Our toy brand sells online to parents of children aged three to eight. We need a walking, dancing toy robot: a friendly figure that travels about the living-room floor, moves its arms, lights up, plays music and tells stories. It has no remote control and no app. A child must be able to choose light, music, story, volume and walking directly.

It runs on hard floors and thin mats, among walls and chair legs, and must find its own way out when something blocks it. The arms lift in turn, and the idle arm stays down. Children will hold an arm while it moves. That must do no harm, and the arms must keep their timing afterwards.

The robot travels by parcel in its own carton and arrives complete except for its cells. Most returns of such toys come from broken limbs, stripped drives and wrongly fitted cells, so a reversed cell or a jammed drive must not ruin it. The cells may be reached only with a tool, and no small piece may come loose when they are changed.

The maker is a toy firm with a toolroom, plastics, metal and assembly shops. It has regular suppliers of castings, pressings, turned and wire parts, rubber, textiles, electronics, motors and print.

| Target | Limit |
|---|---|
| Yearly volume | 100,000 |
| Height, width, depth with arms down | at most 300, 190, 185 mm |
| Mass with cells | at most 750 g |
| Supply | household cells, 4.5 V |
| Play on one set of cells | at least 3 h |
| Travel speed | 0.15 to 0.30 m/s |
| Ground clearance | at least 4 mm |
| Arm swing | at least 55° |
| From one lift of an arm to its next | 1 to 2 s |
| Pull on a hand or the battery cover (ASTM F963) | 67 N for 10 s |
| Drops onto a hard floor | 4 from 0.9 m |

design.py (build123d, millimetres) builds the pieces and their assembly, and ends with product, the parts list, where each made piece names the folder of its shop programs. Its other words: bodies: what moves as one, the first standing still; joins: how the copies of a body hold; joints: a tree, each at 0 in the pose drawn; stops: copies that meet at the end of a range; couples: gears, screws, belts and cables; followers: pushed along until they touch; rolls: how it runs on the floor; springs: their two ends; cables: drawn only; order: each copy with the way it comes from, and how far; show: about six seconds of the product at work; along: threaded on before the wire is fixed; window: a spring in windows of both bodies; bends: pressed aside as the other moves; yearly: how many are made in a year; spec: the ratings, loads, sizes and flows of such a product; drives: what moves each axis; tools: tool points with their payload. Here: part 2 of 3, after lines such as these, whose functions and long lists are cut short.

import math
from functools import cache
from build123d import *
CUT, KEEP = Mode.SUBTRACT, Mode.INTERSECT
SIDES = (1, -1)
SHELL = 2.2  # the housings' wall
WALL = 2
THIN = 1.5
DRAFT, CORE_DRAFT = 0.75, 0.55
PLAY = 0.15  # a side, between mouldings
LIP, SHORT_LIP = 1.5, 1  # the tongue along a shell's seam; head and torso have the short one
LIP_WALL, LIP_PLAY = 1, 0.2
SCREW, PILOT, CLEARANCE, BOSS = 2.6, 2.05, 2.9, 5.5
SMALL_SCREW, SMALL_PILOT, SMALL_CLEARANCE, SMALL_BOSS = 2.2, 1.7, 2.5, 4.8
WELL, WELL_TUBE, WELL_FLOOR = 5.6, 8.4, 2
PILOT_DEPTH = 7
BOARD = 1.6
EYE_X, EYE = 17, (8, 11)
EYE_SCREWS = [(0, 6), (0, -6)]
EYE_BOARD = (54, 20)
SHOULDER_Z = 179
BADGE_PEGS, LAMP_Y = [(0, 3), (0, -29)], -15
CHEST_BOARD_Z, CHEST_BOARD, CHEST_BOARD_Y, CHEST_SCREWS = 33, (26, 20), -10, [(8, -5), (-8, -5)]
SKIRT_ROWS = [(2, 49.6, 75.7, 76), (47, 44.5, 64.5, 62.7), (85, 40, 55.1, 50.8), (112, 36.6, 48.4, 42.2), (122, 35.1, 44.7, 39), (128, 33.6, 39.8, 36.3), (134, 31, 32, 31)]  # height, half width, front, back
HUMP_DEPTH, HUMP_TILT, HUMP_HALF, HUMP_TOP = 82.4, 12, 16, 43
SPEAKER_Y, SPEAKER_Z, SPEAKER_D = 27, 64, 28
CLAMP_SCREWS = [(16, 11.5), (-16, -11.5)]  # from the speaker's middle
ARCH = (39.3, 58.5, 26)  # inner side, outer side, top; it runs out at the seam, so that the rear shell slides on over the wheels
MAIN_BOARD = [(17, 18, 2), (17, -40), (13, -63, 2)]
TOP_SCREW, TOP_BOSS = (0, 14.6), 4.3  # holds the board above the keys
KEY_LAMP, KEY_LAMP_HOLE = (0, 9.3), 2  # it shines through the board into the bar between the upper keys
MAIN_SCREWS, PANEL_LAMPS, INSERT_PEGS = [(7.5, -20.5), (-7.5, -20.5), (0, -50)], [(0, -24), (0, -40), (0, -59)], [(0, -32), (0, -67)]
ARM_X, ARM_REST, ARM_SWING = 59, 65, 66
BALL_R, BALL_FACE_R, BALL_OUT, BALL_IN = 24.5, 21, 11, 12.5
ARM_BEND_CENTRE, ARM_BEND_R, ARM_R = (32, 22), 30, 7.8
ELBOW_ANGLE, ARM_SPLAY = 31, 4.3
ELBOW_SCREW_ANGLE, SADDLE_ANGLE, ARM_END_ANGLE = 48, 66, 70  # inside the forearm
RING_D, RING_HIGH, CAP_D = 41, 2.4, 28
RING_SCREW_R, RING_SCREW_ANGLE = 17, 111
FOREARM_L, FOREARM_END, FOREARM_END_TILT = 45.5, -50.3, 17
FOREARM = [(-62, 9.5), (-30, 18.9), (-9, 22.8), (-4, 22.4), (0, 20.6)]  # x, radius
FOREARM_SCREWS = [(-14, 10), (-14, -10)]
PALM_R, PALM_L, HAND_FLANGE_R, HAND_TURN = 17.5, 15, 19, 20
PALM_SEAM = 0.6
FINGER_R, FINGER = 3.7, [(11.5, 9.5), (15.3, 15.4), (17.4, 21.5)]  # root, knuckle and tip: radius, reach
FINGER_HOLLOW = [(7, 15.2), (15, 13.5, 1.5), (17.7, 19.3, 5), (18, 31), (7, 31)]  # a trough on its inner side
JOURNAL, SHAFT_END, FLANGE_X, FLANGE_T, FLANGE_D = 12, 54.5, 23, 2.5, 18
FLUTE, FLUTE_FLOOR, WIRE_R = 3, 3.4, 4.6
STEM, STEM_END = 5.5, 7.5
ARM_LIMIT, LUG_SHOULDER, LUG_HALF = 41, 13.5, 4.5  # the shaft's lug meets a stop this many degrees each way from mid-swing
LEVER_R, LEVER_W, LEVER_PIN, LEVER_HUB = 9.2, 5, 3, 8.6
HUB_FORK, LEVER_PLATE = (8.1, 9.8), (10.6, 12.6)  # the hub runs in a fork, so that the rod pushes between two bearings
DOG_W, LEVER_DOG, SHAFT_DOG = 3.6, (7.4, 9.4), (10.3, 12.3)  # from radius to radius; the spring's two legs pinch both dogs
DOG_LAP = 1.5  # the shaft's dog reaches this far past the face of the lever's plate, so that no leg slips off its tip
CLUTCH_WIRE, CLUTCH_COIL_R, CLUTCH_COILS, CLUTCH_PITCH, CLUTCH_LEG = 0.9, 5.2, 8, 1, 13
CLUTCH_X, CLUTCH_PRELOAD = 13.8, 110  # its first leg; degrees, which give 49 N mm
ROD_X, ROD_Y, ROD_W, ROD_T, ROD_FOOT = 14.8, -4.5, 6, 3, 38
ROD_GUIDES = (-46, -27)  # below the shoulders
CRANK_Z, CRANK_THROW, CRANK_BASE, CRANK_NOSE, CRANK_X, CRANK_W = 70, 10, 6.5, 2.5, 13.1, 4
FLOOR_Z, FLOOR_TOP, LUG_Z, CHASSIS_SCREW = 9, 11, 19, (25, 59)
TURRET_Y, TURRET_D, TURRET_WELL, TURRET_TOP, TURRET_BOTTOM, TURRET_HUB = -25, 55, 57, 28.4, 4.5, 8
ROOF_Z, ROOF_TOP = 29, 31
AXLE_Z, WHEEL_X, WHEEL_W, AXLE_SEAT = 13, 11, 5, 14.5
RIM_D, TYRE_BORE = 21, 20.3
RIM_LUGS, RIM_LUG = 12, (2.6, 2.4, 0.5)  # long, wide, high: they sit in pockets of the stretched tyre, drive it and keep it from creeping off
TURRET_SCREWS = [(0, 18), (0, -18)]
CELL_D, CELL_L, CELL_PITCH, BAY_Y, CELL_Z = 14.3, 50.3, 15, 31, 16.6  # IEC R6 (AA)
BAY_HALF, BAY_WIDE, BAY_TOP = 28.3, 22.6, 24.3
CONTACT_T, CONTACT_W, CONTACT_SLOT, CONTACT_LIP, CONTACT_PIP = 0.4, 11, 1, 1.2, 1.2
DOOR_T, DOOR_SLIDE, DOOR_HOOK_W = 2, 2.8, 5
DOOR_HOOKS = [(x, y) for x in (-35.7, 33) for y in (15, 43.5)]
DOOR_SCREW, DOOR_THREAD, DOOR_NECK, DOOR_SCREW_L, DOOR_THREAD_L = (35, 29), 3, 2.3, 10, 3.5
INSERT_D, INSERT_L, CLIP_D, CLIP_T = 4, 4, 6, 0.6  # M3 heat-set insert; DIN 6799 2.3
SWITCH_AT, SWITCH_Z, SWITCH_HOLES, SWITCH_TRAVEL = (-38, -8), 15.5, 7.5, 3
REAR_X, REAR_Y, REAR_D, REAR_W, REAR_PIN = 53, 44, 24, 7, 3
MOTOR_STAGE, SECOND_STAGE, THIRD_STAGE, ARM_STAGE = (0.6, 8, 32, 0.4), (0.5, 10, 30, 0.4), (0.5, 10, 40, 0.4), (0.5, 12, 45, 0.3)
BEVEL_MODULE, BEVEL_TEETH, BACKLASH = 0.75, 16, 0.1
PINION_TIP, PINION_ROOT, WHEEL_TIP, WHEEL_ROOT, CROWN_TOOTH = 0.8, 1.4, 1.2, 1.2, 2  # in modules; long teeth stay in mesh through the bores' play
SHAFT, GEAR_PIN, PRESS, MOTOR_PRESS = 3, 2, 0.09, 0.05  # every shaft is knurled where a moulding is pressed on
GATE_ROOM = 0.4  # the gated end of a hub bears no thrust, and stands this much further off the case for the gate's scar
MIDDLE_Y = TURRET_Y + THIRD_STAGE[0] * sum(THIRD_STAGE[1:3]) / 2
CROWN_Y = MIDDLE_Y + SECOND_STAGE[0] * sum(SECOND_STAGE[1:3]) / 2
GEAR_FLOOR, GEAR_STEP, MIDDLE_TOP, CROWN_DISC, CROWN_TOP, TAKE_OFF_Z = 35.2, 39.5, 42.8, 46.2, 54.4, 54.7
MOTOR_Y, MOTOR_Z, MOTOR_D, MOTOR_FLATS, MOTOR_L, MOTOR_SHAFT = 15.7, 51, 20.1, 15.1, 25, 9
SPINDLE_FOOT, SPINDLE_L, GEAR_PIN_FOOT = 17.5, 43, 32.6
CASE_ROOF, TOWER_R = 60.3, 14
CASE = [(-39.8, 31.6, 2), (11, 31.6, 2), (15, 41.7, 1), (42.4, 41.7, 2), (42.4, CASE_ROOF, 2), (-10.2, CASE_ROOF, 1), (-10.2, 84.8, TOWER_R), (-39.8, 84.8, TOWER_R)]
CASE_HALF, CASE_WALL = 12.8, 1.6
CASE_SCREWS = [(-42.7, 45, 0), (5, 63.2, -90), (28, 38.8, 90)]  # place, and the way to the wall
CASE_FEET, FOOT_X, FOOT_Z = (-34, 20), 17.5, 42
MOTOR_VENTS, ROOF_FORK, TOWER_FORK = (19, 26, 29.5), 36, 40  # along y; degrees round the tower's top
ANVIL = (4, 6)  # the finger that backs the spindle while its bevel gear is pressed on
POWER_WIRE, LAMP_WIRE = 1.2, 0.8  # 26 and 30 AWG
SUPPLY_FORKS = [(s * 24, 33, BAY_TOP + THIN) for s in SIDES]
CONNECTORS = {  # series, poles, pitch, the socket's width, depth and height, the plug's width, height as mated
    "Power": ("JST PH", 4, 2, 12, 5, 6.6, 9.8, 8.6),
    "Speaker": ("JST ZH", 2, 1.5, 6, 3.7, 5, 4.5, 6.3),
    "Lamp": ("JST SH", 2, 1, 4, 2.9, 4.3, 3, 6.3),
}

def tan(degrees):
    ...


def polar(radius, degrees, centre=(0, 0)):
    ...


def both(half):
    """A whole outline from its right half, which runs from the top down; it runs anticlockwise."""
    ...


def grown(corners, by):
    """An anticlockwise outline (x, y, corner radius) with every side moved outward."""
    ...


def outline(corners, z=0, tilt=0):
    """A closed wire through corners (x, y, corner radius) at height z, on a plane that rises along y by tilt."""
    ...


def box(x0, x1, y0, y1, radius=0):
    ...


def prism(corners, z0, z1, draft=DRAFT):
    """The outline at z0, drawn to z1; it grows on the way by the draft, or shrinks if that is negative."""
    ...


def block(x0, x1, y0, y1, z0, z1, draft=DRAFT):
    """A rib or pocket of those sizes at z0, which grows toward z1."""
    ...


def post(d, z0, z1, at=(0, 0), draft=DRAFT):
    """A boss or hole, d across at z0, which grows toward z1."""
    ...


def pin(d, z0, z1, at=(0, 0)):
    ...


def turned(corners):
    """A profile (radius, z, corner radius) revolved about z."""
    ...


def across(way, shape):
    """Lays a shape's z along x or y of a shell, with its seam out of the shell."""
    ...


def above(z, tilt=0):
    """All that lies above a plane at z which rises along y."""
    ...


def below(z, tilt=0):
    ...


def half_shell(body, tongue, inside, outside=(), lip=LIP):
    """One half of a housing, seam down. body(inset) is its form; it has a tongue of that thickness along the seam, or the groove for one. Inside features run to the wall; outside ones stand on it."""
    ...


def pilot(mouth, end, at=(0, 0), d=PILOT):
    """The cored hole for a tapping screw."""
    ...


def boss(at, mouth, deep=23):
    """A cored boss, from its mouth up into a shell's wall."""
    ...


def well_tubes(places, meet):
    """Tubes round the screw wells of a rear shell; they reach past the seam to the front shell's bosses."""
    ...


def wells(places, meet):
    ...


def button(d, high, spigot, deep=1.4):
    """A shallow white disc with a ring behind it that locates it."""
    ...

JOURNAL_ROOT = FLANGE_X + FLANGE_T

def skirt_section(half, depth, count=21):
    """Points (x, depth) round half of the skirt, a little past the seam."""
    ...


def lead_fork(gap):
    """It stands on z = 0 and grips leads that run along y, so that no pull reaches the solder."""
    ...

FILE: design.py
FORK_SEAT = 1.3  # the lead's height in its fork
CLAMP_FORK = Location((0, SPEAKER_D / 2 - 0.25, -WALL), (0, 180, 0))


def make_speaker_clamp():
    with BuildPart() as clamp:
        with BuildSketch():
            Circle(SPEAKER_D / 2 + 1.2)
            SlotCenterPoint((0, 0), CLAMP_SCREWS[0], 6.4)
            Circle(SPEAKER_D / 2 - 1.7, mode=CUT)
            with Locations(*CLAMP_SCREWS):
                Circle(CLEARANCE / 2, mode=CUT)
        extrude(amount=-WALL)
        add(CLAMP_FORK * lead_fork(2 * LAMP_WIRE))
    return clamp.part


# Arms

def arm_tube(radius, end):
    """The bent upper arm, from inside the shoulder to that angle past its lowest point."""
    start = -36
    centre = polar(ARM_BEND_R, start - 90, ARM_BEND_CENTRE)
    section = Face(Wire.make_circle(radius, Plane((*centre, 0), x_dir=(0, 0, -1), z_dir=(*polar(1, start), 0))))
    return Solid.revolve(section, end - start, Axis((*ARM_BEND_CENTRE, 0), (0, 0, 1)))


def upper_arm_form(high):
    """The shoulder's drum, that high from its seam, with the arm."""
    @cache
    def form(inset):
        with BuildPart() as drum:
            with BuildSketch(Plane.XZ.rotated((0, 0, 180))):
                with BuildLine():
                    side = TangentArc((BALL_R - inset, 0), (BALL_FACE_R - 0.6 * inset, high - inset), tangent=(-tan(1), 1))
                    Polyline(side @ 1, (0, high - inset), (0, -3 - inset), (BALL_R - inset + 0.06, -3 - inset), side @ 0)
                make_face()
            revolve(axis=Axis.Z)
            add(arm_tube(ARM_R - inset, ARM_END_ANGLE))
        return drum.part
    return form


shoulder_outer_form, shoulder_inner_form = upper_arm_form(BALL_OUT), upper_arm_form(BALL_IN)
ELBOW = Location((*polar(ARM_BEND_R, ELBOW_ANGLE - 90, ARM_BEND_CENTRE), 0), ELBOW_ANGLE)
CUFF = ELBOW * Pos(FOREARM_L, 0, 0)
ELBOW_SCREW = tuple((CUFF.inverse() * Pos(*polar(ARM_BEND_R, ELBOW_SCREW_ANGLE - 90, ARM_BEND_CENTRE))).position)[:2]  # on the forearm
ELBOW_MEET = ARM_R + 1.4  # where its boss ends, past the forearm's seam
RING_SCREWS = [polar(RING_SCREW_R, RING_SCREW_ANGLE + turn) for turn in (0, 180)]
SOCKET_FLOOR = ARM_X - SHAFT_END
SHAFT_TURN = ARM_REST - ARM_SWING / 2  # the shaft's flutes, in the arm
LAMP_SEAT = BALL_OUT - 3.2  # the lamp's tip stands in the ring's bore
LAMP_FORK_R, LAMP_FORK_Z = 8.5, 5  # grips the lamp's two leads beside its solder joints


def splayed(outward):
    """The forearm on the upper arm, turned outward about the elbow's mouth; outward is along z or against it."""
    return CUFF * Pos(FOREARM_END, 0, 0) * Rot(0, -outward * ARM_SPLAY, 0) * Pos(-FOREARM_END, 0, 0)


def elbow_hole(outward):
    """The forearm's boss goes through it."""
    centre = (splayed(outward) * Pos(*ELBOW_SCREW, ARM_R - SHELL / 2 - outward)).position
    return pin(BOSS + 0.7 + 0.2 * outward, -2, 15, (centre.X, centre.Y))


def shoulder_outer():
    fork = block(-0.7, 0.7, -2.4, 2.4, LAMP_FORK_Z - 2.5, BALL_OUT - 1) - block(-2, 2, -LAMP_WIRE, LAMP_WIRE, LAMP_FORK_Z + 0.5, 0)
    with BuildPart() as half:
        add(half_shell(shoulder_outer_form, 0, [post(5.6, LAMP_SEAT, BALL_OUT), Rot(0, 0, SHAFT_TURN - 90) * Pos(LAMP_FORK_R) * fork]))
        add(pin(3.1, 0, 15), mode=CUT)  # for the lamp
        add([pin(SMALL_CLEARANCE, 5, 15, at) for at in RING_SCREWS], mode=CUT)
        add(elbow_hole(1), mode=CUT)
    return half.part


def shoulder_inner():
    with BuildPart() as half:
        add(half_shell(shoulder_inner_form, LIP_WALL, [post(JOURNAL + 3.4, SOCKET_FLOOR - WALL, BALL_IN)]))
        add([post(SMALL_BOSS, SHELL - BALL_OUT, BALL_IN - 1, at, CORE_DRAFT) for at in RING_SCREWS])
        add(post(JOURNAL - 0.4, SOCKET_FLOOR, 15, draft=CORE_DRAFT), mode=CUT)
        with PolarLocations(0, 3, SHAFT_TURN, 270):  # keys
            add(block(FLUTE_FLOOR + 0.4, JOURNAL / 2 + 0.5, 0.2 - FLUTE / 2, FLUTE / 2 - 0.2, BALL_IN - 0.5, SOCKET_FLOOR, CORE_DRAFT))
        add(Rot(0, 0, SHAFT_TURN - 90) * prism(box(2.5, 5.5, -1.7, 1.7, 0.4), 0, SOCKET_FLOOR + 1, 0), mode=CUT)  # the lamp's plug passes here, before the shaft goes in
        add(pin(CLEARANCE, 0, 15), mode=CUT)
        add([pilot(SHELL - BALL_OUT, BALL_IN - 3.5, at, SMALL_PILOT) for at in RING_SCREWS], mode=CUT)
        add(elbow_hole(-1), mode=CUT)
    return half.part


def other_hand(shape):
    with BuildPart() as twin:
        add(shape)
        mirror(about=Plane.YZ, mode=Mode.REPLACE)
    return twin.part


def make_right_upper_arm_outer():
    return shoulder_outer()


def make_left_upper_arm_outer():
    return other_hand(shoulder_outer())


def make_left_upper_arm_inner():
    return shoulder_inner()


def make_right_upper_arm_inner():
    return other_hand(shoulder_inner())


RING_FLOOR, CAP_SPIGOT = 1.1, 15.9


def make_shoulder_ring():
    r, dish = RING_D / 2, CAP_D / 2 + 0.1
    with BuildPart() as ring:
        add(turned([(8, 0), (r, 0), (r - 0.2, RING_HIGH - 0.3, 1), (dish, RING_HIGH), (dish, RING_FLOOR), (8, RING_FLOOR)]))
        with PolarLocations(RING_SCREW_R, 2):
            add([pin(4.5, RING_FLOOR, 5), pin(SMALL_CLEARANCE, -1, 5)], mode=CUT)
    return ring.part


def make_shoulder_cap():
    with BuildPart() as cap:
        add(button(CAP_D, 2.5, CAP_SPIGOT, RING_FLOOR - 0.1))
        with PolarLocations(0, 4):  # gaps that let the light into the ring
            add(block(0, CAP_SPIGOT, -4, 4, 0, -2), mode=CUT)
    return cap.part


@cache
def forearm_form(inset):
    with BuildPart() as forearm:
        with BuildSketch(Plane((0, 0, 0), x_dir=(1, 0, 0), z_dir=(0, 1, 0))):
            with BuildLine():
                side = Spline(*[(x - inset * (x == 0), r - 1.03 * inset + 0.5 * inset * (x == 0)) for x, r in FOREARM])
                Polyline(side @ 1, (-inset, 0), (FOREARM[0][0], 0), side @ 0)
            make_face()
        revolve(axis=Axis.X)
        add(Location((FOREARM_END + inset, 0, 0), -FOREARM_END_TILT) * Rot(0, 90 + DRAFT, 0) * below(0), mode=CUT)
        add(Pos(-inset, 0, 0) * Rot(0, 90 - DRAFT, 0) * above(-0.05), mode=CUT)
    return forearm.part


def forearm_mouths(outward, grow=0):
    """For the hand and the upper arm."""
    return [across((1, 0, 0), pin(2 * (PALM_R + PLAY + grow), -3, 5)), splayed(outward).inverse() * arm_tube(ARM_R + grow, ELBOW_ANGLE + 6)]


def forearm_half(outward):
    """The outer half has the bosses and the key for the hand; the inner half has the screw wells. The elbow's screw clamps the upper arm in the mouth and in a saddle, and its boss pins it."""
    seam = 0 if outward > 0 else LIP + 0.7
    collar = block(HAND_FLANGE[0] - 1.7, HAND_FLANGE[0] - 0.15, -30, 30, seam, 30, CORE_DRAFT) - across((1, 0, 0), pin(32, -9, 0))
    saddle = CUFF.inverse() * Location(ARM_BEND_CENTRE, SADDLE_ANGLE) * block(-0.8, 0.8, -ARM_BEND_R - 28, -ARM_BEND_R + 16, seam, 30, CORE_DRAFT)
    inside = [collar, saddle - splayed(outward).inverse() * arm_tube(ARM_R, 90)]
    if outward > 0:
        inside += [boss(place, 0) for place in FOREARM_SCREWS] + [block(-5, -1, -1, 1, PALM_R + 0.4, 25)]
    else:
        inside += well_tubes(FOREARM_SCREWS, 0) + well_tubes([ELBOW_SCREW], -ELBOW_MEET)
    with BuildPart() as half:
        add(half_shell(forearm_form, LIP_WALL if outward > 0 else 0, inside))
        add(forearm_mouths(outward), mode=CUT)
        if outward > 0:
            add(boss(ELBOW_SCREW, -ELBOW_MEET) & forearm_form(1) + block(-50, -20, -10, 10, -20, 0, 0))
        else:
            add(wells(FOREARM_SCREWS, 0) + wells([ELBOW_SCREW], -ELBOW_MEET), mode=CUT)
    return half.part


def make_right_forearm_outer():
    return forearm_half(1)


def make_left_forearm_outer():
    return other_hand(forearm_half(1))


def make_left_forearm_inner():
    return forearm_half(-1)


def make_right_forearm_inner():
    return other_hand(forearm_half(-1))


HAND_FLANGE = (-4.25, -2.65)  # inside the cuff


def palm(inset):
    r, foot = PALM_R - inset, HAND_FLANGE[0] - inset
    return turned([(0, foot), (r + 0.05, foot), (r - 0.05, 2, 15), (r - 2.2, PALM_L - 2.5 - inset, 6.5 - inset), (5, PALM_L - inset, 20), (0, PALM_L - inset)])


def make_hand():
    with BuildPart() as finger:
        with BuildLine(Plane.XZ):
            bone = ThreePointArc(*FINGER)
        with BuildSketch(Plane(bone @ 0, x_dir=bone.arc_center - bone @ 0, z_dir=bone % 0)):
            Circle(FINGER_R)
        revolve(axis=Axis(bone.arc_center, (0, -1, 0)), revolution_arc=math.degrees(bone.length / bone.radius))
        with Locations(Plane(bone @ 1, x_dir=bone @ 1 - bone.arc_center, z_dir=bone % 1)):
            add(turned([(0, -FINGER_R), (FINGER_R + 0.1, -FINGER_R, 3.4), (FINGER_R + 0.1, FINGER_R, 3.4), (0, FINGER_R)]))
    with BuildPart() as hand:
        add(palm(0))
        add(Rot(0, 0, 135) * block(-30, 30, -PALM_SEAM / 2, PALM_SEAM / 2, 0, 30, 0) - palm(PALM_SEAM / 2), mode=CUT)  # the seam between the fingers
        add(pin(2 * HAND_FLANGE_R, *HAND_FLANGE))
        with PolarLocations(0, 4):
            add(finger.part)
        add(palm(WALL), mode=CUT)
        with PolarLocations(0, 4):
            add(Plane.XZ * prism(FINGER_HOLLOW, -FINGER_R, FINGER_R, 0) & block(0, 30, -1.4, 1.4, 10, 35, 1), mode=CUT)
        with PolarLocations(PALM_R + 2.2, 4, HAND_TURN):
            add(block(-2, 2, -1.2, 1.2, *HAND_FLANGE, 0), mode=CUT)  # one of them takes the cuff's key
    return hand.part


# Shoulder clutches and push rods
# A preloaded torsion spring holds the lever's dog in line with the shaft's. A held arm only winds it up, to 81 N mm at the full stroke, and it brings the arm back to its one position.

def dog(radii, root, tip):
    return block(-radii[0], -radii[1], -DOG_W / 2, DOG_W / 2, root, tip, -CORE_DRAFT)


def make_shoulder_shaft():
    tip = LUG_SHOULDER + (LUG_HALF - 0.5) / tan(ARM_LIMIT)
    with BuildPart() as shaft:
        add(pin(FLANGE_D, FLANGE_X, JOURNAL_ROOT))
        add(Rot(0, 0, 90) * prism(both([(0.5, tip), (LUG_HALF, LUG_SHOULDER), (LUG_HALF, 0)]), FLANGE_X, JOURNAL_ROOT, 0))  # the lug; its slopes lie flat on the stops
        add(post(JOURNAL, JOURNAL_ROOT, SHAFT_END, draft=-CORE_DRAFT))
        add(post(STEM, STEM_END, FLANGE_X, draft=CORE_DRAFT))
        add(dog(SHAFT_DOG, FLANGE_X, LEVER_PLATE[1] - DOG_LAP))
        with PolarLocations(0, 4):  # flutes: three take the arm's keys, one the lamp's wires
            add(block(FLUTE_FLOOR + 0.25, JOURNAL, 0.2 - FLUTE / 2, FLUTE / 2 - 0.2, JOURNAL_ROOT, SHAFT_END, CORE_DRAFT), mode=CUT)
        add([pilot(end, (STEM_END + SHAFT_END) / 2) for end in (STEM_END, SHAFT_END)], mode=CUT)
    return shaft.part


def make_clutch_lever():
    back, face = LEVER_PLATE
    with BuildPart() as lever:
        with BuildSketch(Plane.XY.offset(back)):
            Circle(CLUTCH_COIL_R + 0.8)
            with Locations((LEVER_R / 2, 0)):
                SlotCenterToCenter(LEVER_R, LEVER_W)
            Rectangle(LEVER_DOG[1] + 0.3, LEVER_W, align=(Align.MAX, Align.CENTER))
        extrude(amount=face - back)
        add([pin(LEVER_HUB, STEM_END + 0.2, back), post(LEVER_HUB, face, FLANGE_X - 0.2, draft=-CORE_DRAFT)])  # the journal, and the spring's sleeve
        add([post(LEVER_PIN, face, ROD_X + ROD_T / 2 + 0.5, (LEVER_R, 0), -CORE_DRAFT), dog(LEVER_DOG, face, FLANGE_X - 0.3)])
        add(post(STEM + 0.2, STEM_END, FLANGE_X, draft=CORE_DRAFT), mode=CUT)
    return lever.part


CLUTCH_BEND_R = (DOG_W + CLUTCH_WIRE) / 2
CLUTCH_TIPS = [(-CLUTCH_LEG, s * CLUTCH_BEND_R, CLUTCH_X + (s > 0) * CLUTCH_COILS * CLUTCH_PITCH) for s in SIDES]


def make_clutch_spring():
    half, knee = CLUTCH_WIRE / 2 + 0.02, -CLUTCH_COIL_R - CLUTCH_BEND_R
    with BuildPart() as spring:
        with BuildSketch(Plane.XY.offset(CLUTCH_X - half)):
            Circle(CLUTCH_COIL_R + half)
            Circle(CLUTCH_COIL_R - half, mode=CUT)
        extrude(amount=CLUTCH_COILS * CLUTCH_PITCH + 2 * half)
        for x, y, z in CLUTCH_TIPS:
            with BuildLine() as leg:
                Line((x, y, z), (knee, y, z))
                TangentArc((knee, y, z), (-CLUTCH_COIL_R, 0, z), tangent=(1, 0, 0))
            with BuildSketch(Plane((x, y, z), x_dir=(0, 1, 0), z_dir=(1, 0, 0))):
                Circle(CLUTCH_WIRE / 2)
            sweep(path=leg.line)
    return spring.part


LEVER_PIN_AT = polar(LEVER_R, 180 + ARM_SWING / 2, (0, SHOULDER_Z))  # y and z, with the arm down
ROD_PAD = CRANK_Z + CRANK_BASE
ROD_LIFT = CRANK_THROW + 1  # to its stop


def make_push_rod():
    """x is the robot's y, and y its z. The crank bears under the toe, and the lever's pin on the head."""
    front, back, head = ROD_Y - ROD_W / 2, ROD_Y + ROD_W / 2, LEVER_PIN_AT[1] - LEVER_PIN / 2
    toe, stop = TURRET_Y - CRANK_THROW - 3.5, SHOULDER_Z + ROD_GUIDES[0] - 0.9 - ROD_LIFT
    nose, heel = -LEVER_R - 2.8, -CLUTCH_COIL_R - 1.1  # the head stands clear of the spring's coil
    with BuildPart() as rod:
        with BuildSketch():
            add(Face(outline([(front + 2.2, ROD_FOOT), (back - 2.2, ROD_FOOT), (back, ROD_FOOT + 6), (back, head - 14), (heel, head - 5), (heel, head, 0.3), (nose, head, 0.5), (nose, head - 6), (front, head - 16),
                              (front, stop), (front - 3, stop), (front, stop - 6), (front, ROD_PAD + 11, 3), (toe, ROD_PAD + 3.5, 1), (toe, ROD_PAD, 1), (front, ROD_PAD, 1), (front, ROD_FOOT + 6)])))
        extrude(amount=ROD_T / 2, both=True)
    return rod.part


def crank_lobe(inset, z0, z1):
    """An egg of four tangent arcs. It lifts the rod from rest and sets it down again within half a turn, with no step in its speed."""
    reach, step = CRANK_BASE + CRANK_THROW - CRANK_NOSE, CRANK_BASE - CRANK_NOSE
    flank_centre = (reach ** 2 - step ** 2) / (2 * step)
    base, nose = CRANK_BASE - inset, CRANK_NOSE - inset
    x, y = polar(nose, math.degrees(math.atan2(flank_centre, reach)), (reach, 0))
    with BuildPart() as lobe:
        with BuildSketch(Plane.XY.offset(z0)):
            with BuildLine():
                ThreePointArc((0, base), (-base, 0), (0, -base))
                ThreePointArc((x, -y), (reach + nose, 0), (x, y))
                for s in SIDES:
                    TangentArc((0, s * base), (x, s * y), tangent=(1, 0))
            make_face()
        extrude(amount=z1 - z0)
    return lobe.part


def make_crank():
    """Its pocket faces the gear case, and its gated back faces outward."""
    with BuildPart() as crank:
        add(crank_lobe(0, 0, CRANK_W))
        add(crank_lobe(THIN, THIN, CRANK_W) - pin(6.6, 0, CRANK_W), mode=CUT)
        add(pin(SHAFT - PRESS, 0, CRANK_W), mode=CUT)
    return crank.part


# Gears

def involute(angle):
    return math.tan(angle) - angle


PRESSURE = math.radians(20)


def half_tooth(module, teeth, shift, radius):
    """Half the angle that a tooth spans at that radius."""
    pitch = module * teeth / 2
    thick = module * (math.pi / 2 + 2 * shift * math.tan(PRESSURE)) - BACKLASH / 2
    return math.degrees(thick / (2 * pitch) + involute(PRESSURE) - involute(math.acos(min(pitch * math.cos(PRESSURE) / radius, 1))))


def flank(module, teeth, shift, addendum, dedendum=WHEEL_ROOT):
    """Radius and half angle at the root, at three points of the involute, and so at the tip."""
    pitch = module * teeth / 2
    root, tip = pitch + module * (shift - dedendum), pitch + module * (shift + addendum)
    start = max(pitch * math.cos(PRESSURE), root + 0.05)
    return [(r, half_tooth(module, teeth, shift, r)) for r in (root, start, 0.55 * start + 0.45 * tip, tip)]


def toothed(teeth, side, z):
    edges = []
    for k in range(teeth):
        up, down = ([Vector(*polar(r, 360 * k / teeth + way * a), z) for r, a in side] for way in (-1, 1))
        after = Vector(*polar(side[0][0], 360 * (k + 1) / teeth - side[0][1]), z)
        edges += [Edge.make_line(*up[:2]), Edge.make_three_point_arc(*up[1:]), Edge.make_line(up[3], down[3]), Edge.make_three_point_arc(*down[:0:-1]), Edge.make_line(down[1], down[0]), Edge.make_line(down[0], after)]
    return Wire(edges)


def pinion(stage, z0, z1):
    module, teeth, _, shift = stage
    return Solid.extrude(Face(toothed(teeth, flank(module, teeth, shift, PINION_TIP, PINION_ROOT), z0)), (0, 0, z1 - z0))


def wheel(stage, z0, z1):
    module, _, teeth, shift = stage
    return Solid.extrude(Face(toothed(teeth, flank(module, teeth, -shift, WHEEL_TIP), z0)), (0, 0, z1 - z0))


def crown_root(stage):
    """From the pinion's axis to the floor of the crown wheel's teeth."""
    return stage[0] * (stage[1] / 2 + stage[3] + PINION_TIP + 0.25)


def crown_radii(stage):
    pitch = stage[0] * stage[2] / 2
    return pitch - 0.2, 1.11 * pitch


def crown_teeth(stage, z, gap):
    """Face teeth that stand on z, with a gap at that angle; their flanks open outward to follow the pinion."""
    module, few, many, shift = stage
    sections = []
    for radius in crown_radii(stage):
        rolling = radius * few / many
        slope = math.tan(math.acos(module * few / 2 * math.cos(PRESSURE) / rolling))
        thick = 2 * math.pi * radius / many - 2 * rolling * math.radians(half_tooth(module, few, shift, rolling)) - BACKLASH
        root, tip = ((thick / 2 + (q - rolling) * slope, z + crown_root(stage) - q) for q in (crown_root(stage), crown_root(stage) - CROWN_TOOTH * module))
        sections.append(Wire.make_polygon([(radius, -root[0], root[1]), (radius, *root), (radius, *tip), (radius, -tip[0], tip[1])]))
    tooth = Solid.make_loft(sections, ruled=True)
    return [Rot(0, 0, gap + 360 * (k + 0.5) / many) * tooth for k in range(many)]


def make_motor_pinion():
    with BuildPart() as gear:
        add(pinion(MOTOR_STAGE, 0, 4.5))
        add(pin(2 - MOTOR_PRESS, 0, 4.5), mode=CUT)
    return gear.part


CROWN_TURN = -90 + 180 / SECOND_STAGE[1]
CROWN_FACE = MOTOR_Z - crown_root(MOTOR_STAGE)


def make_crown_gear():
    with BuildPart() as gear:
        add(pin(2 * crown_radii(MOTOR_STAGE)[1] + 0.2, CROWN_DISC, CROWN_FACE))
        add(crown_teeth(MOTOR_STAGE, CROWN_FACE, 90 - CROWN_TURN))
        add(pinion(SECOND_STAGE, GEAR_STEP - 0.5, CROWN_DISC))
        add([post(3.8, GEAR_FLOOR, GEAR_STEP - 0.5), post(4.2, CROWN_TOP, CROWN_FACE)])
        add([post(GEAR_PIN + PLAY, CROWN_FACE - 1, CROWN_TOP, draft=CORE_DRAFT), pin(GEAR_PIN + PLAY, GEAR_STEP + 2, CROWN_FACE - 1), post(GEAR_PIN + PLAY, GEAR_STEP + 2, GEAR_FLOOR, draft=CORE_DRAFT)], mode=CUT)
    return gear.part


def make_middle_gear():
    with BuildPart() as gear:
        add(pinion(THIRD_STAGE, GEAR_FLOOR, GEAR_STEP))
        add(wheel(SECOND_STAGE, GEAR_STEP, MIDDLE_TOP - 0.8))
        add(pin(4.5, GEAR_STEP, MIDDLE_TOP - GATE_ROOM))
        add(pin(GEAR_PIN + PLAY, GEAR_FLOOR, MIDDLE_TOP), mode=CUT)
    return gear.part


def make_spindle_gear():
    low, high = GEAR_FLOOR + 0.7, GEAR_STEP - 0.5
    with BuildPart() as gear:
        add(wheel(THIRD_STAGE, low, high))
        add(pin(15.6, high - 1.3, high), mode=CUT)
        add([pin(5.8, GEAR_FLOOR + GATE_ROOM, low), post(6.2, MIDDLE_TOP, low)])
        add(pin(SHAFT - PRESS, GEAR_FLOOR, MIDDLE_TOP), mode=CUT)
    return gear.part


def make_arm_pinion():
    with BuildPart() as gear:
        add(pinion(ARM_STAGE, 0, 5.5))
        add(pin(SHAFT - PRESS, 0, 5.5), mode=CUT)
    return gear.part


ARM_CROWN_HUB = 6.2  # it bears on the case, and keeps the teeth in mesh


def make_arm_crown():
    with BuildPart() as gear:
        add(pin(2 * crown_radii(ARM_STAGE)[1] + 0.2, -1.8, 0))
        add(crown_teeth(ARM_STAGE, 0, 0))
        add([post(6.2, 3.5, 0), post(6.2, -ARM_CROWN_HUB, -1.8)])
        add(pin(SHAFT - PRESS, -ARM_CROWN_HUB, 3.5), mode=CUT)
    return gear.part


BEVEL_DISH, BEVEL_BACK, BEVEL_HUB = 4.5, 6.7, 8.3


def make_bevel_gear():
    """A mitre gear with its apex at the origin."""
    lean, pitch = math.sqrt(0.5), BEVEL_MODULE * BEVEL_TEETH / 2
    heel = [(r * lean, a / lean) for r, a in flank(BEVEL_MODULE, BEVEL_TEETH / lean, 0, 0.95)]
    with BuildPart() as gear:
        add(Solid.make_loft([toothed(BEVEL_TEETH, [(r * z / (2 * pitch - r), a) for r, a in heel], z) for z in (3.4, 7)], ruled=True))
        add(turned([(0, BEVEL_DISH), (3.3, BEVEL_DISH), (4.2, 3.7), (pitch + 0.5, 3.7), (pitch + 0.5, BEVEL_BACK), (0, BEVEL_BACK)]), mode=KEEP)
        add(pin(6.4, BEVEL_BACK, BEVEL_HUB))
        add(pin(SHAFT - PRESS, 0, BEVEL_HUB), mode=CUT)
    return gear.part


def steel_rod(d, length):
    with BuildPart() as rod:
        add(pin(d, 0, length))
        chamfer(rod.edges().filter_by(GeomType.CIRCLE), d / 10)
    return rod.part


AXLE_L, CRANK_SHAFT_L = 2 * (AXLE_SEAT + 2.5), 2 * (CRANK_X + CRANK_W)


def make_spindle():
    return steel_rod(SHAFT, SPINDLE_L)


def make_drive_axle():
    return steel_rod(SHAFT, AXLE_L)


def make_crank_shaft():
    return steel_rod(SHAFT, CRANK_SHAFT_L)


# Gear case (x is the robot's y, y its z, and z runs out from the seam)

def upright(d, y, z0, z1):
    return Pos(y, 0, 0) * across((0, 1, 0), pin(d, z0, z1))


COMBS = [Location((ROOF_FORK, CASE_ROOF)), Location(polar(TOWER_R, TOWER_FORK, (CASE[6][0] - TOWER_R, CASE[6][1] - TOWER_R)), TOWER_FORK - 90)]
POWER_SLOT, SPEAKER_SLOT = (1.2, 1.2 + POWER_WIRE), (3.6, 3.6 + 2 * LAMP_WIRE)


def comb(*slots):
    """It stands out from the case along y and grips leads that run along x, in the middle, away from cranks and rods."""
    return block(-0.7, 0.7, -0.8, slots[-1][1] + 1.2, 5, 0) - [block(-2, 2, *slot, 1, 6) for slot in slots]


def anvil_window(grow=0):
    low = SPINDLE_FOOT + SPINDLE_L - 0.1
    return block(CASE[0][0] - 1, CASE[0][0] + 3, low - grow, low + ANVIL[1] + 0.2 + grow, ANVIL[0] / 2 + 0.1 + grow, -1)


def case_form(inset):
    return prism(grown(CASE, -inset), -0.01 - inset, CASE_HALF - inset, -DRAFT)


def case_half(screw_side):
    floor, high = CASE[0][1] + 1, CASE_HALF - 1
    shelves = [(TURRET_Y, floor, GEAR_FLOOR - 0.2), (MIDDLE_Y, floor, GEAR_FLOOR - 0.2), (CROWN_Y, floor, GEAR_FLOOR - 0.2),
               (MIDDLE_Y, MIDDLE_TOP + 0.2, CROWN_DISC - 0.5), (CROWN_Y, CROWN_TOP + 0.2, CROWN_TOP + 3.2), (TURRET_Y, MIDDLE_TOP + 0.2, MIDDLE_TOP + 2.7), (TURRET_Y, TAKE_OFF_Z - 2.7, TAKE_OFF_Z - 0.2)]
    motor_axis = Pos(0, MOTOR_Z, 0)
    with BuildPart() as case:
        add(case_form(0))
        add(case_form(CASE_WALL), mode=CUT)
        add([block(y - 3, y + 3, z0, z1, 0, high, CORE_DRAFT) for y, z0, z1 in shelves])
        add([block(y - 1.5, y - 0.15, MOTOR_Z - 8.6, MOTOR_Z + 8.6, 0, high, CORE_DRAFT) for y in (MOTOR_Y, MOTOR_Y + 8, MOTOR_Y + 18)])
        add(motor_axis * across((1, 0, 0), pin(MOTOR_D + 0.2, MOTOR_Y + 1, MOTOR_Y + MOTOR_L - 1)) & block(0, 50, MOTOR_Z - MOTOR_FLATS / 2 - 0.15, MOTOR_Z + MOTOR_FLATS / 2 + 0.15, -1, 12, -DRAFT), mode=CUT)
        add(motor_axis * across((1, 0, 0), pin(6.3, MOTOR_Y - 3, MOTOR_Y + MOTOR_L + 3)), mode=CUT)
        add(block(MOTOR_Y + MOTOR_L - 1, 50, MOTOR_Z - 1.6, MOTOR_Z + 1.6, 8, -1), mode=CUT)  # for the motor's terminals
        add(upright(SHAFT + 0.15, TURRET_Y, 30, TAKE_OFF_Z + 1), mode=CUT)
        add([upright(GEAR_PIN + 0.05, y, GEAR_PIN_FOOT - 0.1, GEAR_PIN_FOOT + length + 0.1) for y, length in ((MIDDLE_Y, 12), (CROWN_Y, 24))], mode=CUT)
        add(pin(6.5, CASE_HALF - 2.8, CASE_HALF + 0.1, (TURRET_Y, CRANK_Z)))
        add(pin(SHAFT + 0.15, 0, 20, (TURRET_Y, CRANK_Z)), mode=CUT)
        add([block(ROD_Y + s * (ROD_W / 2 + 0.2), ROD_Y + s * (ROD_W / 2 + 1.6), 50, 59, ROD_X + ROD_T / 2 + 0.3, high) for s in SIDES])  # the push rod's guide
        add(block(ROD_Y - 0.7, ROD_Y + 0.7, CASE_ROOF - 1, CASE_ROOF + 9, CASE_HALF, 0) - Pos(0, CASE_ROOF - 0.2, CASE_HALF) * above(0, -28))  # a ramp leads the rod's foot into it
        add([block(y - 1, y + 1, MOTOR_Z - 4, MOTOR_Z + 4, high - 1, CASE_HALF + 1, 0) for y in MOTOR_VENTS], mode=CUT)
        add([COMBS[0] * comb(POWER_SLOT, SPEAKER_SLOT), COMBS[1] * comb(POWER_SLOT)])
        add(anvil_window(), mode=CUT)
        for y in CASE_FEET:
            add(block(y - 4, y + 4, FOOT_Z + 0.1, FOOT_Z + 1.9, FOOT_X + 3, high, CORE_DRAFT))
            add([Pos(0, 0, FOOT_X) * upright(CLEARANCE, y, FOOT_Z - 1, FOOT_Z + 3), block(y - CLEARANCE / 2, y + CLEARANCE / 2, FOOT_Z - 1, FOOT_Z + 3, FOOT_X, FOOT_X + 4)], mode=CUT)
        for y, z, way in CASE_SCREWS:
            deep = WALL if screw_side else PILOT_DEPTH + 1
            add([post(BOSS, deep, 0, (y, z)), Location((y, z), way) * block(1, 3.7, -1.6, 1.6, deep, 0)])
            add(post(CLEARANCE if screw_side else PILOT - 0.05, 0, deep, (y, z), CORE_DRAFT), mode=CUT)
        add(below(0), mode=CUT)
    return case.part


def make_left_gear_case():
    return case_half(True)


def make_right_gear_case():
    return other_hand(case_half(False))


# Turret

WHEEL_HUB = AXLE_SEAT - 0.2


def axle_seats(z):
    """Two ribs from z to the axle's plane, and the half bore through them."""
    return [block(s * (AXLE_SEAT + 0.1), s * (AXLE_SEAT + 1.8), -5, 5, AXLE_Z, z, CORE_DRAFT) for s in SIDES], Pos(0, 0, AXLE_Z) * across((1, 0, 0), pin(SHAFT + 0.15, -AXLE_L / 2, AXLE_L / 2))

def make_turret():
    ribs, bore = axle_seats(TURRET_TOP - 1)
    with BuildPart() as turret:
        add(post(TURRET_D, AXLE_Z, TURRET_TOP, draft=-DRAFT))
        add(post(TURRET_D - 2 * CASE_WALL, AXLE_Z, TURRET_TOP - CASE_WALL, draft=-DRAFT), mode=CUT)
        add([post(7, AXLE_Z + BEVEL_HUB + 0.2, TURRET_TOP - 1), pin(11, TURRET_TOP, ROOF_Z), pin(TURRET_HUB, ROOF_Z, ROOF_TOP)])  # hub, thrust collar and journal
        add(ribs + [post(BOSS, AXLE_Z, TURRET_TOP - 1, at) for at in TURRET_SCREWS])
        add([bore, pin(SHAFT + 0.15, AXLE_Z, ROOF_TOP)], mode=CUT)
        add([pilot(AXLE_Z, TURRET_TOP - CASE_WALL, at) for at in TURRET_SCREWS], mode=CUT)
    return turret.part


def wheel_slots(z0, z1):
    return [prism(box(s * WHEEL_X - WHEEL_W / 2 - 0.6, s * WHEEL_X + WHEEL_W / 2 + 0.6, -11.8, 11.8, 0.5), z0, z1, 0) for s in SIDES]


def make_turret_cover():
    r, floor = TURRET_D / 2, TURRET_BOTTOM + CASE_WALL
    ribs, bore = axle_seats(floor - 0.5)
    with BuildPart() as cover:
        add(turned([(0, TURRET_BOTTOM), (r - 0.2, TURRET_BOTTOM, 3.5), (r, AXLE_Z), (r - CASE_WALL, AXLE_Z), (r - 0.2 - CASE_WALL, floor, 2), (0, floor)]))
        add(ribs + [post(WELL_TUBE, AXLE_Z, floor - 0.5, at) for at in TURRET_SCREWS])
        add([bore, *wheel_slots(0, floor)], mode=CUT)
        add([post(WELL, AXLE_Z - WELL_FLOOR, 0, at) for at in TURRET_SCREWS] + [pin(CLEARANCE, 0, AXLE_Z, at) for at in TURRET_SCREWS], mode=CUT)
    return cover.part


def rim_lug(grow=0):
    """It slopes to both sides, so that the tyre rides over it."""
    r, middle, (long, wide, high) = RIM_D / 2, WHEEL_W / 2, RIM_LUG
    half = wide / 2 + grow
    section = [(r - 1, middle - half), (r, middle - half), (r + high, middle - half + 0.2), (r + high, middle + half - 0.2), (r, middle + half), (r - 1, middle + half)]
    return Plane.XZ * prism(section, -long / 2 - grow, long / 2 + grow, 0)


def make_drive_wheel():
    """z runs out from the wheel's inner face."""
    r, hub = RIM_D / 2, WHEEL_HUB - WHEEL_X + WHEEL_W / 2
    with BuildPart() as disc:
        add(turned([(0, 0), (r - 0.4, 0), (r, 0.4), (r, WHEEL_W - 0.4), (r - 0.4, WHEEL_W), (r - 1.5, WHEEL_W), (r - 1.6, THIN), (3.2, THIN), (3.1, hub), (0, hub)]))
        with PolarLocations(0, RIM_LUGS):
            add(rim_lug())
        add(pin(SHAFT - PRESS, 0, hub), mode=CUT)
    return disc.part


def make_tyre():
    with BuildPart() as tyre:
        add(turned([(TYRE_BORE / 2, 0), (AXLE_Z, 0, 1), (AXLE_Z, WHEEL_W, 1), (TYRE_BORE / 2, WHEEL_W)]))
        with PolarLocations(0, RIM_LUGS):
            add(rim_lug(0.05), mode=CUT)
    return tyre.part


def make_rear_wheel():
    r, half = REAR_D / 2, REAR_W / 2
    with BuildPart() as disc:
        add(turned([(0, -half), (3, -half), (3.1, -1), (r - 2.1, -1), (r - 2, -half), (r - 0.06, -half, 1.2), (r, 0), (r - 0.06, half, 1.2), (r - 2, half), (r - 2.1, 1), (3.1, 1), (3, half), (0, half)]))
        add(pin(REAR_PIN + 0.2, -half, half), mode=CUT)
    return disc.part


WHEEL_PIN_L, WHEEL_PIN_HEAD = 15.5, (5.5, 1.2)


def make_wheel_pin():
    with BuildPart() as axle:
        add(turned([(0, -WHEEL_PIN_L), (REAR_PIN / 2 - 0.3, -WHEEL_PIN_L), (REAR_PIN / 2, 0.3 - WHEEL_PIN_L), (REAR_PIN / 2, 0), (WHEEL_PIN_HEAD[0] / 2, 0, 0.2), (WHEEL_PIN_HEAD[0] / 2, WHEEL_PIN_HEAD[1], 0.4), (0, WHEEL_PIN_HEAD[1])]))
    return axle.part


# Chassis and battery bay

CHASSIS_SCREWS = [(s * CHASSIS_SCREW[0], t * CHASSIS_SCREW[1]) for s in SIDES for t in SIDES]
FOOT_SCREWS = [(s * FOOT_X, y) for s in SIDES for y in CASE_FEET]
SWITCH_SCREWS = [(SWITCH_AT[0], SWITCH_AT[1] + s * SWITCH_HOLES) for s in SIDES]
OUTRIGGER = (ARCH[0] + 1.8, REAR_X - REAR_W / 2 - 0.3, 16)  # inner side, outer side, top
CONTACT_X = BAY_HALF - CONTACT_T
CELL_YS = [BAY_Y + k * CELL_PITCH for k in (-1, 0, 1)]
TERMINALS, BRIDGES = [(-1, CELL_YS[0]), (1, CELL_YS[2])], [(1, BAY_Y - CELL_PITCH / 2), (-1, BAY_Y + CELL_PITCH / 2)]  # side, y; the first terminal is plus
TAG_W, TAG_TOP, TAG_HOLE = 3, 13.5, 1.5  # the terminals' solder tags, from the cells' axes
INSERT_Z = FLOOR_Z - DOOR_T + DOOR_SCREW_L - DOOR_THREAD_L + 0.1
DOOR_FRONT, DOOR_BACK = (BAY_Y + s * (BAY_WIDE + 1.2) for s in (-1, 1))


def chassis_rooms(grow):
    """The turret's well, the battery bay, the room that the door's screw backs out and slides in, and the hollows of the outriggers; or with grow the walls round them."""
    (inner, outer, top), (x, y), r = OUTRIGGER, DOOR_SCREW, CLIP_D / 2 + 0.3 + grow
    return [post(TURRET_WELL - 0.4 + 2 * grow, ROOF_Z + grow * (ROOF_TOP - ROOF_Z) / THIN, FLOOR_Z, (0, TURRET_Y), CORE_DRAFT),
            block(-BAY_HALF - grow, BAY_HALF + grow, BAY_Y - BAY_WIDE - grow, BAY_Y + BAY_WIDE + grow, BAY_TOP + grow, FLOOR_Z, CORE_DRAFT),
            block(x - r - grow / 2, x + DOOR_SLIDE + r, y - r, y + r, INSERT_Z + grow, FLOOR_Z, CORE_DRAFT),
            *(block(s * (inner + 2.2 - 1.4 * grow), s * (outer - 2.2 + 1.4 * grow), REAR_Y - 3 - grow, REAR_Y + 3 + grow, top - THIN + grow, FLOOR_Z, CORE_DRAFT) for s in SIDES)]


def wheel_pin_holes(reach):
    return [Pos(0, REAR_Y, REAR_D / 2) * across((s, 0, 0), pin(REAR_PIN - PRESS, OUTRIGGER[0] - 0.3, reach)) for s in SIDES]


def contact_slot(side, y, span):
    """A contact slides up it, behind two lips."""
    half, top = (span + CONTACT_W) / 2, CELL_Z + CONTACT_W / 2
    return [block(side * (BAY_HALF - CONTACT_SLOT), side * BAY_HALF, y - half, y + half, top, FLOOR_Z, CORE_DRAFT),
            block(side * (BAY_HALF - 4), side * (BAY_HALF - 0.5), y - half + CONTACT_LIP, y + half - CONTACT_LIP, top, FLOOR_Z, CORE_DRAFT)]


def make_chassis():
    _, half, front, back = (a + (b - a) * (FLOOR_TOP - SKIRT_ROWS[0][0]) / (SKIRT_ROWS[1][0] - SKIRT_ROWS[0][0]) - SHELL - 0.4 for a, b in zip(*SKIRT_ROWS[:2]))
    wing = REAR_Y - REAR_D / 2 - 1
    with BuildPart() as chassis:
        with BuildSketch(Plane.XY.offset(FLOOR_Z)):
            with BuildLine():
                tail, nose = (Spline(*[(s * x, s * y) for x, y in skirt_section(half, depth)[2:-2]]) for s, depth in zip(SIDES, (back, front)))
                Line(tail @ 1, nose @ 0)
                Line(nose @ 1, tail @ 0)
            make_face()
        extrude(amount=FLOOR_TOP - FLOOR_Z)
        add(prism([(-23, 64), (23, 64), (HUMP_HALF - 1.9, 77.1), (1.9 - HUMP_HALF, 77.1)], FLOOR_Z, FLOOR_TOP, 0))  # under the speaker
        add(prism(box(-OUTRIGGER[0] - 1, OUTRIGGER[0] + 1, REAR_Y - 8, REAR_Y + 3.5), FLOOR_Z, FLOOR_TOP, 0))
        add(prism(both([(OUTRIGGER[1] - 1, REAR_Y - 4), (OUTRIGGER[1] - 1, wing), (ARCH[1] - 0.4, wing), (ARCH[1] - 0.4, LIP + 0.3)]), FLOOR_Z, FLOOR_TOP, 0))  # wings close the arches ahead of the wheels
        add([block(s * BAY_HALF, s * (OUTRIGGER[0] + 2), REAR_Y - 5.4, REAR_Y - 3.8, OUTRIGGER[2] + 2, FLOOR_TOP) for s in SIDES])
        add(chassis_rooms(THIN))
        add([Pos(*at) * lead_fork(POWER_WIRE) for at in SUPPLY_FORKS])
        add([post(BOSS, FOOT_Z, BAY_TOP + 0.5 if y > 0 else ROOF_Z + 0.5, (x, y)) for x, y in FOOT_SCREWS])
        add([post(SMALL_BOSS, SWITCH_Z, FLOOR_TOP, at) for at in SWITCH_SCREWS] + [post(2 * INSERT_D, INSERT_Z + INSERT_L + 1, INSERT_Z + 0.5, DOOR_SCREW)])
        add(chassis_rooms(0), mode=CUT)
        add([block(-20, 20, y - 0.5, y + 0.5, CELL_Z + 2.5, BAY_TOP) for _, y in BRIDGES])  # between the cells
        add([block(s * (BAY_HALF - CONTACT_SLOT - CONTACT_LIP), s * (BAY_HALF + 0.5), BAY_Y - BAY_WIDE - 0.5, BAY_Y + BAY_WIDE + 0.5, FLOOR_Z, BAY_TOP + 0.5, CORE_DRAFT) for s in SIDES])
        add([cut for places, span in ((TERMINALS, 0), (BRIDGES, CELL_PITCH)) for at in places for cut in contact_slot(*at, span)], mode=CUT)
        add([prism(box(-BAY_HALF, BAY_HALF, y - 0.6, y + 0.6), FLOOR_Z, FLOOR_Z - DOOR_T, 0) for y in (DOOR_FRONT - 0.8, DOOR_BACK + 0.8)])  # kerbs keep a fingernail from under the door
        add(pin(TURRET_HUB + 0.3, ROOF_Z, ROOF_TOP, (0, TURRET_Y)), mode=CUT)
        add([block(s * (BAY_HALF - CONTACT_SLOT), s * BAY_HALF, y - TAG_W / 2 - PLAY, y + TAG_W / 2 + PLAY, BAY_TOP + 3, CELL_Z + CONTACT_W / 2, 0) for s, y in TERMINALS], mode=CUT)
        add([pilot(FOOT_Z, BAY_TOP + THIN + 0.3 if y > 0 else ROOF_TOP, (x, y)) for x, y in FOOT_SCREWS] + [pilot(SWITCH_Z, FLOOR_Z, at, SMALL_PILOT) for at in SWITCH_SCREWS], mode=CUT)
        add([pin(CLEARANCE, FLOOR_Z, FLOOR_TOP, at) for at in CHASSIS_SCREWS] + [pin(INSERT_D, FLOOR_Z, BAY_TOP, DOOR_SCREW)], mode=CUT)
        add(Pos(*SWITCH_AT) * prism(box(-1.9, 1.9, -3.5, 3.5, 0.5), FLOOR_Z, FLOOR_TOP, 0), mode=CUT)
        add([prism(box(x - PLAY, x + WALL + DOOR_SLIDE + PLAY, y - DOOR_HOOK_W / 2 - 0.2, y + DOOR_HOOK_W / 2 + 0.2), FLOOR_Z, FLOOR_TOP, 0) for x, y in DOOR_HOOKS], mode=CUT)
        add(wheel_pin_holes(REAR_X), mode=CUT)
    return chassis.part


DOOR_RIBS = [(y, 4.5) for _, y in BRIDGES] + [(BAY_Y + s * (BAY_WIDE - 0.8), 3.6) for s in SIDES]  # place and height, in the gussets of the cells


def door_windows():
    """The mould's core reaches the hooks' undersides through these."""
    return [block(x - DOOR_SLIDE, x, y - DOOR_HOOK_W / 2 - 0.2, y + DOOR_HOOK_W / 2 + 0.2, FLOOR_TOP + 0.1, 0, CORE_DRAFT) for x, y in DOOR_HOOKS]


def make_battery_door():
    """Its hook at each corner slides over the chassis floor, and the screw locks it there."""
    left, right, shoulder = DOOR_HOOKS[0][0], DOOR_HOOKS[-1][0] + WALL + DOOR_SLIDE + 0.7, DOOR_HOOKS[-1][1] + DOOR_HOOK_W / 2 + 0.7
    ear, y, end = DOOR_SCREW[0] + DOOR_SLIDE + CLIP_D / 2 + 1, DOOR_SCREW[1], BAY_HALF - CONTACT_SLOT - CONTACT_LIP - 0.4
    with BuildPart() as door:
        add(prism([(left, DOOR_FRONT, 3), (right, DOOR_FRONT, 3), (right, y - 8), (ear, y - 5, 2), (ear, y + 5, 2), (right, y + 8), (right, shoulder, 1), (BAY_HALF + 1, DOOR_BACK, 1), (-BAY_HALF - 1, DOOR_BACK, 1), (left, shoulder + 1.5, 1)], FLOOR_Z, FLOOR_Z - DOOR_T, -1))
        add([block(-end, end - DOOR_SLIDE, at - 0.55, at + 0.55, FLOOR_Z + high, FLOOR_Z) for at, high in DOOR_RIBS])
        add([block(x - DOOR_SLIDE + 0.3, x + WALL, at - DOOR_HOOK_W / 2, at + DOOR_HOOK_W / 2, FLOOR_TOP + 0.1 + WALL, FLOOR_Z, CORE_DRAFT) for x, at in DOOR_HOOKS])
        add([pin(DOOR_THREAD + 0.2, 0, FLOOR_Z, DOOR_SCREW), *door_windows()], mode=CUT)
    return door.part


# Circuit boards, bare

BOARD_HOLE, LEAD_HOLE, LEAD_PITCH, WIRE_HOLE, WIRE_PITCH = 2.9, 0.9, 2.54, 0.6, 3.6
EYE_BOARD_EDGE = box(-EYE_BOARD[0] / 2, EYE_BOARD[0] / 2, -EYE_BOARD[1] / 2, EYE_BOARD[1] / 2, 2)
CHEST_BOARD_EDGE = box(-CHEST_BOARD[0] / 2, CHEST_BOARD[0] / 2, CHEST_BOARD_Y - CHEST_BOARD[1] / 2, CHEST_BOARD_Y + CHEST_BOARD[1] / 2, 2)
EYE_LAMPS, CHEST_LAMPS = [(s * EYE_X, 0) for s in SIDES], [(0, LAMP_Y)]
SOCKETS = {"Power": (0, 2), "Speaker": (-9.5, 11), "Lamp": (9.5, 11)}  # on the main board's back
EYE_SOCKET, CHEST_SOCKETS, CHEST_PADS = (9, -4), [(s * 8.5, -13) for s in SIDES], {"in": (0, -8), "eyes": (0, -3)}


def bare_board(edge, screws, lamps, leads=()):
    with BuildPart() as board:
        add(prism(edge, 0, BOARD, 0))
        add([pin(BOARD_HOLE, 0, BOARD, at) for at in screws], mode=CUT)
        add([pin(LEAD_HOLE, 0, BOARD, (x + s * LEAD_PITCH / 2, y)) for x, y in lamps for s in SIDES] + [pin(WIRE_HOLE, 0, BOARD, (x + s * WIRE_PITCH / 2, y)) for x, y in leads for s in SIDES], mode=CUT)
    return board.part


def make_main_board():
    with BuildPart() as board:
        add(bare_board(both(MAIN_BOARD), MAIN_SCREWS, PANEL_LAMPS))
        add([pin(SMALL_CLEARANCE, 0, BOARD, TOP_SCREW), pin(KEY_LAMP_HOLE, 0, BOARD, KEY_LAMP)], mode=CUT)
    return board.part


def make_eye_board():
    return bare_board(EYE_BOARD_EDGE, EYE_SCREWS, EYE_LAMPS)


def make_chest_board():
    return bare_board(CHEST_BOARD_EDGE, CHEST_SCREWS, CHEST_LAMPS, CHEST_PADS.values())


# Bought parts

def tapping_screw(d, length):
    head, high = round(1.89 * d, 1), 0.83 * d
    with BuildPart() as screw:
        add(turned([(0, -length), (0.1 * d, -length), (d / 2, 0.8 * d - length), (d / 2, 0), (head / 2, 0), (head / 2, 0.58 * high), (head / 3, high), (0, high)]))
        with BuildSketch(Plane.XY.offset(high)):
            Rectangle(d, d / 4)
            Rectangle(d / 4, d)
        extrude(amount=-high / 2, mode=CUT)
    return screw.part


def led(d, high):
    with BuildPart() as lamp:
        add(turned([(0, 0), (d / 2 + 0.4, 0), (d / 2 + 0.4, 1), (d / 2, 1), (d / 2, high, d / 2 - 0.15), (0, high)]))
        with GridLocations(LEAD_PITCH, 0, 2, 1):
            Box(0.45, 0.45, 4, align=(Align.CENTER, Align.CENTER, Align.MAX))
    return lamp.part


def revolved(corners):
    with BuildPart() as part:
        add(turned(corners))
    return part.part


def make_cell():
    r = CELL_D / 2
    return revolved([(0, 0), (r, 0, 0.4), (r, CELL_L - 1.2, 0.4), (2.55, CELL_L - 1.2), (2.55, CELL_L), (0, CELL_L)])


CELL_SPRING_L = 2 * CONTACT_X - CONTACT_PIP - CELL_L


def contact(poles, tag):
    """A slide-in contact: x along the bay's end wall, y up from the cells' axes. poles: the places of its conical springs (-1) and pips (1)."""
    half, tip = max(x for x, _ in poles) + CONTACT_W / 2, CELL_SPRING_L + 0.2
    with BuildPart() as plate:
        add(prism(box(-half, half, -CONTACT_W / 2, CONTACT_W / 2), 0, CONTACT_T, 0))
        add([block(s * half, s * (half - 0.8), -CONTACT_W / 2, CONTACT_W / 2, 0, CONTACT_T - CONTACT_SLOT - 0.1, 0) for s in SIDES])  # barbed edges
        for x, pole in poles:
            add(Pos(x, 0) * turned([(0, 0), (3, 0), (1.5, -CONTACT_PIP), (0, -CONTACT_PIP)] if pole > 0 else [(3.4, 0), (3.9, 0), (2.3, -tip), (1.8, -tip)]))
        if tag:
            add(prism(box(-TAG_W / 2, TAG_W / 2, 0, TAG_TOP, 0.8), 0, CONTACT_T, 0) - pin(TAG_HOLE, 0, CONTACT_T, (0, TAG_TOP - 2)))
    return plate.part


def make_door_screw():
    """Its neck slides in the door and in the clip, which the thread can't pass."""
    r, neck, start = DOOR_THREAD / 2, DOOR_NECK / 2, DOOR_THREAD_L - DOOR_SCREW_L
    with BuildPart() as screw:
        add(turned([(0, -DOOR_SCREW_L), (r - 0.3, -DOOR_SCREW_L), (r, 0.3 - DOOR_SCREW_L), (r, start), (neck, start), (neck, 0), (2.8, 0), (2.8, 1.1), (1.6, 2.4), (0, 2.4)]))
        with BuildSketch(Plane.XY.offset(2.4)):
            Rectangle(DOOR_THREAD, DOOR_THREAD / 4)
            Rectangle(DOOR_THREAD / 4, DOOR_THREAD)
        extrude(amount=-1.3, mode=CUT)
    return screw.part


def make_door_clip():
    with BuildPart() as clip:
        with BuildSketch():
            Circle(CLIP_D / 2)
            Circle(DOOR_NECK / 2, mode=CUT)
            Rectangle(CLIP_D, 0.84 * DOOR_NECK, align=(Align.MIN, Align.CENTER), mode=CUT)
        extrude(amount=CLIP_T)
    return clip.part


def make_door_insert():
    return revolved([(DOOR_THREAD / 2, -INSERT_L), (INSERT_D / 2, -INSERT_L), (INSERT_D / 2, 0), (DOOR_THREAD / 2, 0)])


def make_plug(kind, less=0):
    """z points away from the board. A rib on one side keys it."""
    *_, deep, high, wide, mated = CONNECTORS[kind]
    wide -= less
    with BuildPart() as plug:
        add(block(-wide / 2, wide / 2, 0.4 - deep / 2, deep / 2 - 0.4, 1, high, 0))
        add(block(-0.4, 0.4, 0, deep / 2, 2, high, 0))
        add(block(-wide / 2, wide / 2, -deep / 2, deep / 2, high, mated, 0))
    return plug.part


def make_socket(kind):
    *_, wide, deep, high, _, _ = CONNECTORS[kind]
    with BuildPart() as socket:
        add(block(-wide / 2, wide / 2, -deep / 2, deep / 2, 0, high, 0))
        add(make_plug(kind, 0.06), mode=CUT)  # the friction lock
    return socket.part


def make_motor():
    with BuildPart() as motor:
        for less, length in ((0, MOTOR_L - 5), (1, MOTOR_L)):  # the can and its end cap
            with BuildSketch():
                Circle((MOTOR_D - less) / 2)
                Rectangle(MOTOR_D + 1, MOTOR_FLATS - less, mode=KEEP)
            extrude(amount=-length)
        add(pin(6.1, -MOTOR_L - 1.5, 1.6))
        add(pin(2.04, -2.6, 2), mode=CUT)
        add([block(s * 6.4, s * 6.8, -1, 1, -MOTOR_L, -MOTOR_L - 3, 0) for s in SIDES])  # terminals
    return motor.part


def make_motor_shaft():
    with BuildPart() as shaft:
        add(pin(2, -2.5, MOTOR_SHAFT))
        chamfer(shaft.edges().group_by(Axis.Z)[-1], 0.2)
    return shaft.part


def make_speaker():
    r = SPEAKER_D / 2
    with BuildPart() as basket:
        add(turned([(0, -5), (6.75, -5, 0.5), (6.75, -3.1), (11.4, -3.1), (11.7, -1.1), (r, -1.1), (r, 0), (r - 2, 0), (r - 2, -0.6), (11.2, -0.6), (11, -2.6), (0, -2.6)]))
        with PolarLocations(8.9, 6):
            Cylinder(1.1, 10, mode=CUT)
        add(block(-2.5, 2.5, 7.2, 10.6, -3.1, -3.9, 0))  # terminals
    return basket.part


def make_speaker_cone():
    r = SPEAKER_D / 2 - 2.02
    return revolved([(0, -0.8), (4.9, -2), (9.2, -0.6), (r, -0.6), (r, -0.35), (9.2, -0.35), (4.9, -1.75), (0, -0.55)])


def make_switch():
    """z points into the toy, from the underside of the mounting plate."""
    with BuildPart() as switch:
        add(prism(box(-2.9, 2.9, -9.75, 9.75, 1), 0, 0.4, 0))
        add(block(-2.9, 2.9, -5.25, 5.25, 0.4, 5.4, 0))
        add([block(-0.7, 0.7, y - 0.2, y + 0.2, 5.4, 8.4, 0) for y in (-3, 0, 3)])
        add([pin(2.3, 0, 0.4, (0, s * SWITCH_HOLES)) for s in SIDES], mode=CUT)
        add(block(-1.55, 1.55, -1.55 - SWITCH_TRAVEL / 2, 1.55 + SWITCH_TRAVEL / 2, 0, 2, 0), mode=CUT)
    return switch.part


def make_switch_lever():
    with BuildPart() as lever:
        add(block(-1.5, 1.5, -1.5, 1.5, 1.95, -8, 0))
    return lever.part


FUSE_PITCH, FUSE_TIP = 5.1, -1.2  # between its leads, and where the free one ends


def make_fuse():
    """It lies flat, z up. One lead is bent along the plus tag's inner face, at x = 0, and the other takes the supply lead."""
    with BuildPart() as fuse:
        add(prism(box(2, 13.5, -FUSE_PITCH / 2 - 3.5, 3.5 - FUSE_PITCH / 2, 1), 0, 3, 0))
        add([block(x, 2.5, y - 0.25, y + 0.25, 1.25, 1.75, 0) for x, y in ((0, 0), (FUSE_TIP, -FUSE_PITCH))])
        add(block(0, 0.5, -0.25, 0.25, 0.2, 2.9, 0))
    return fuse.part
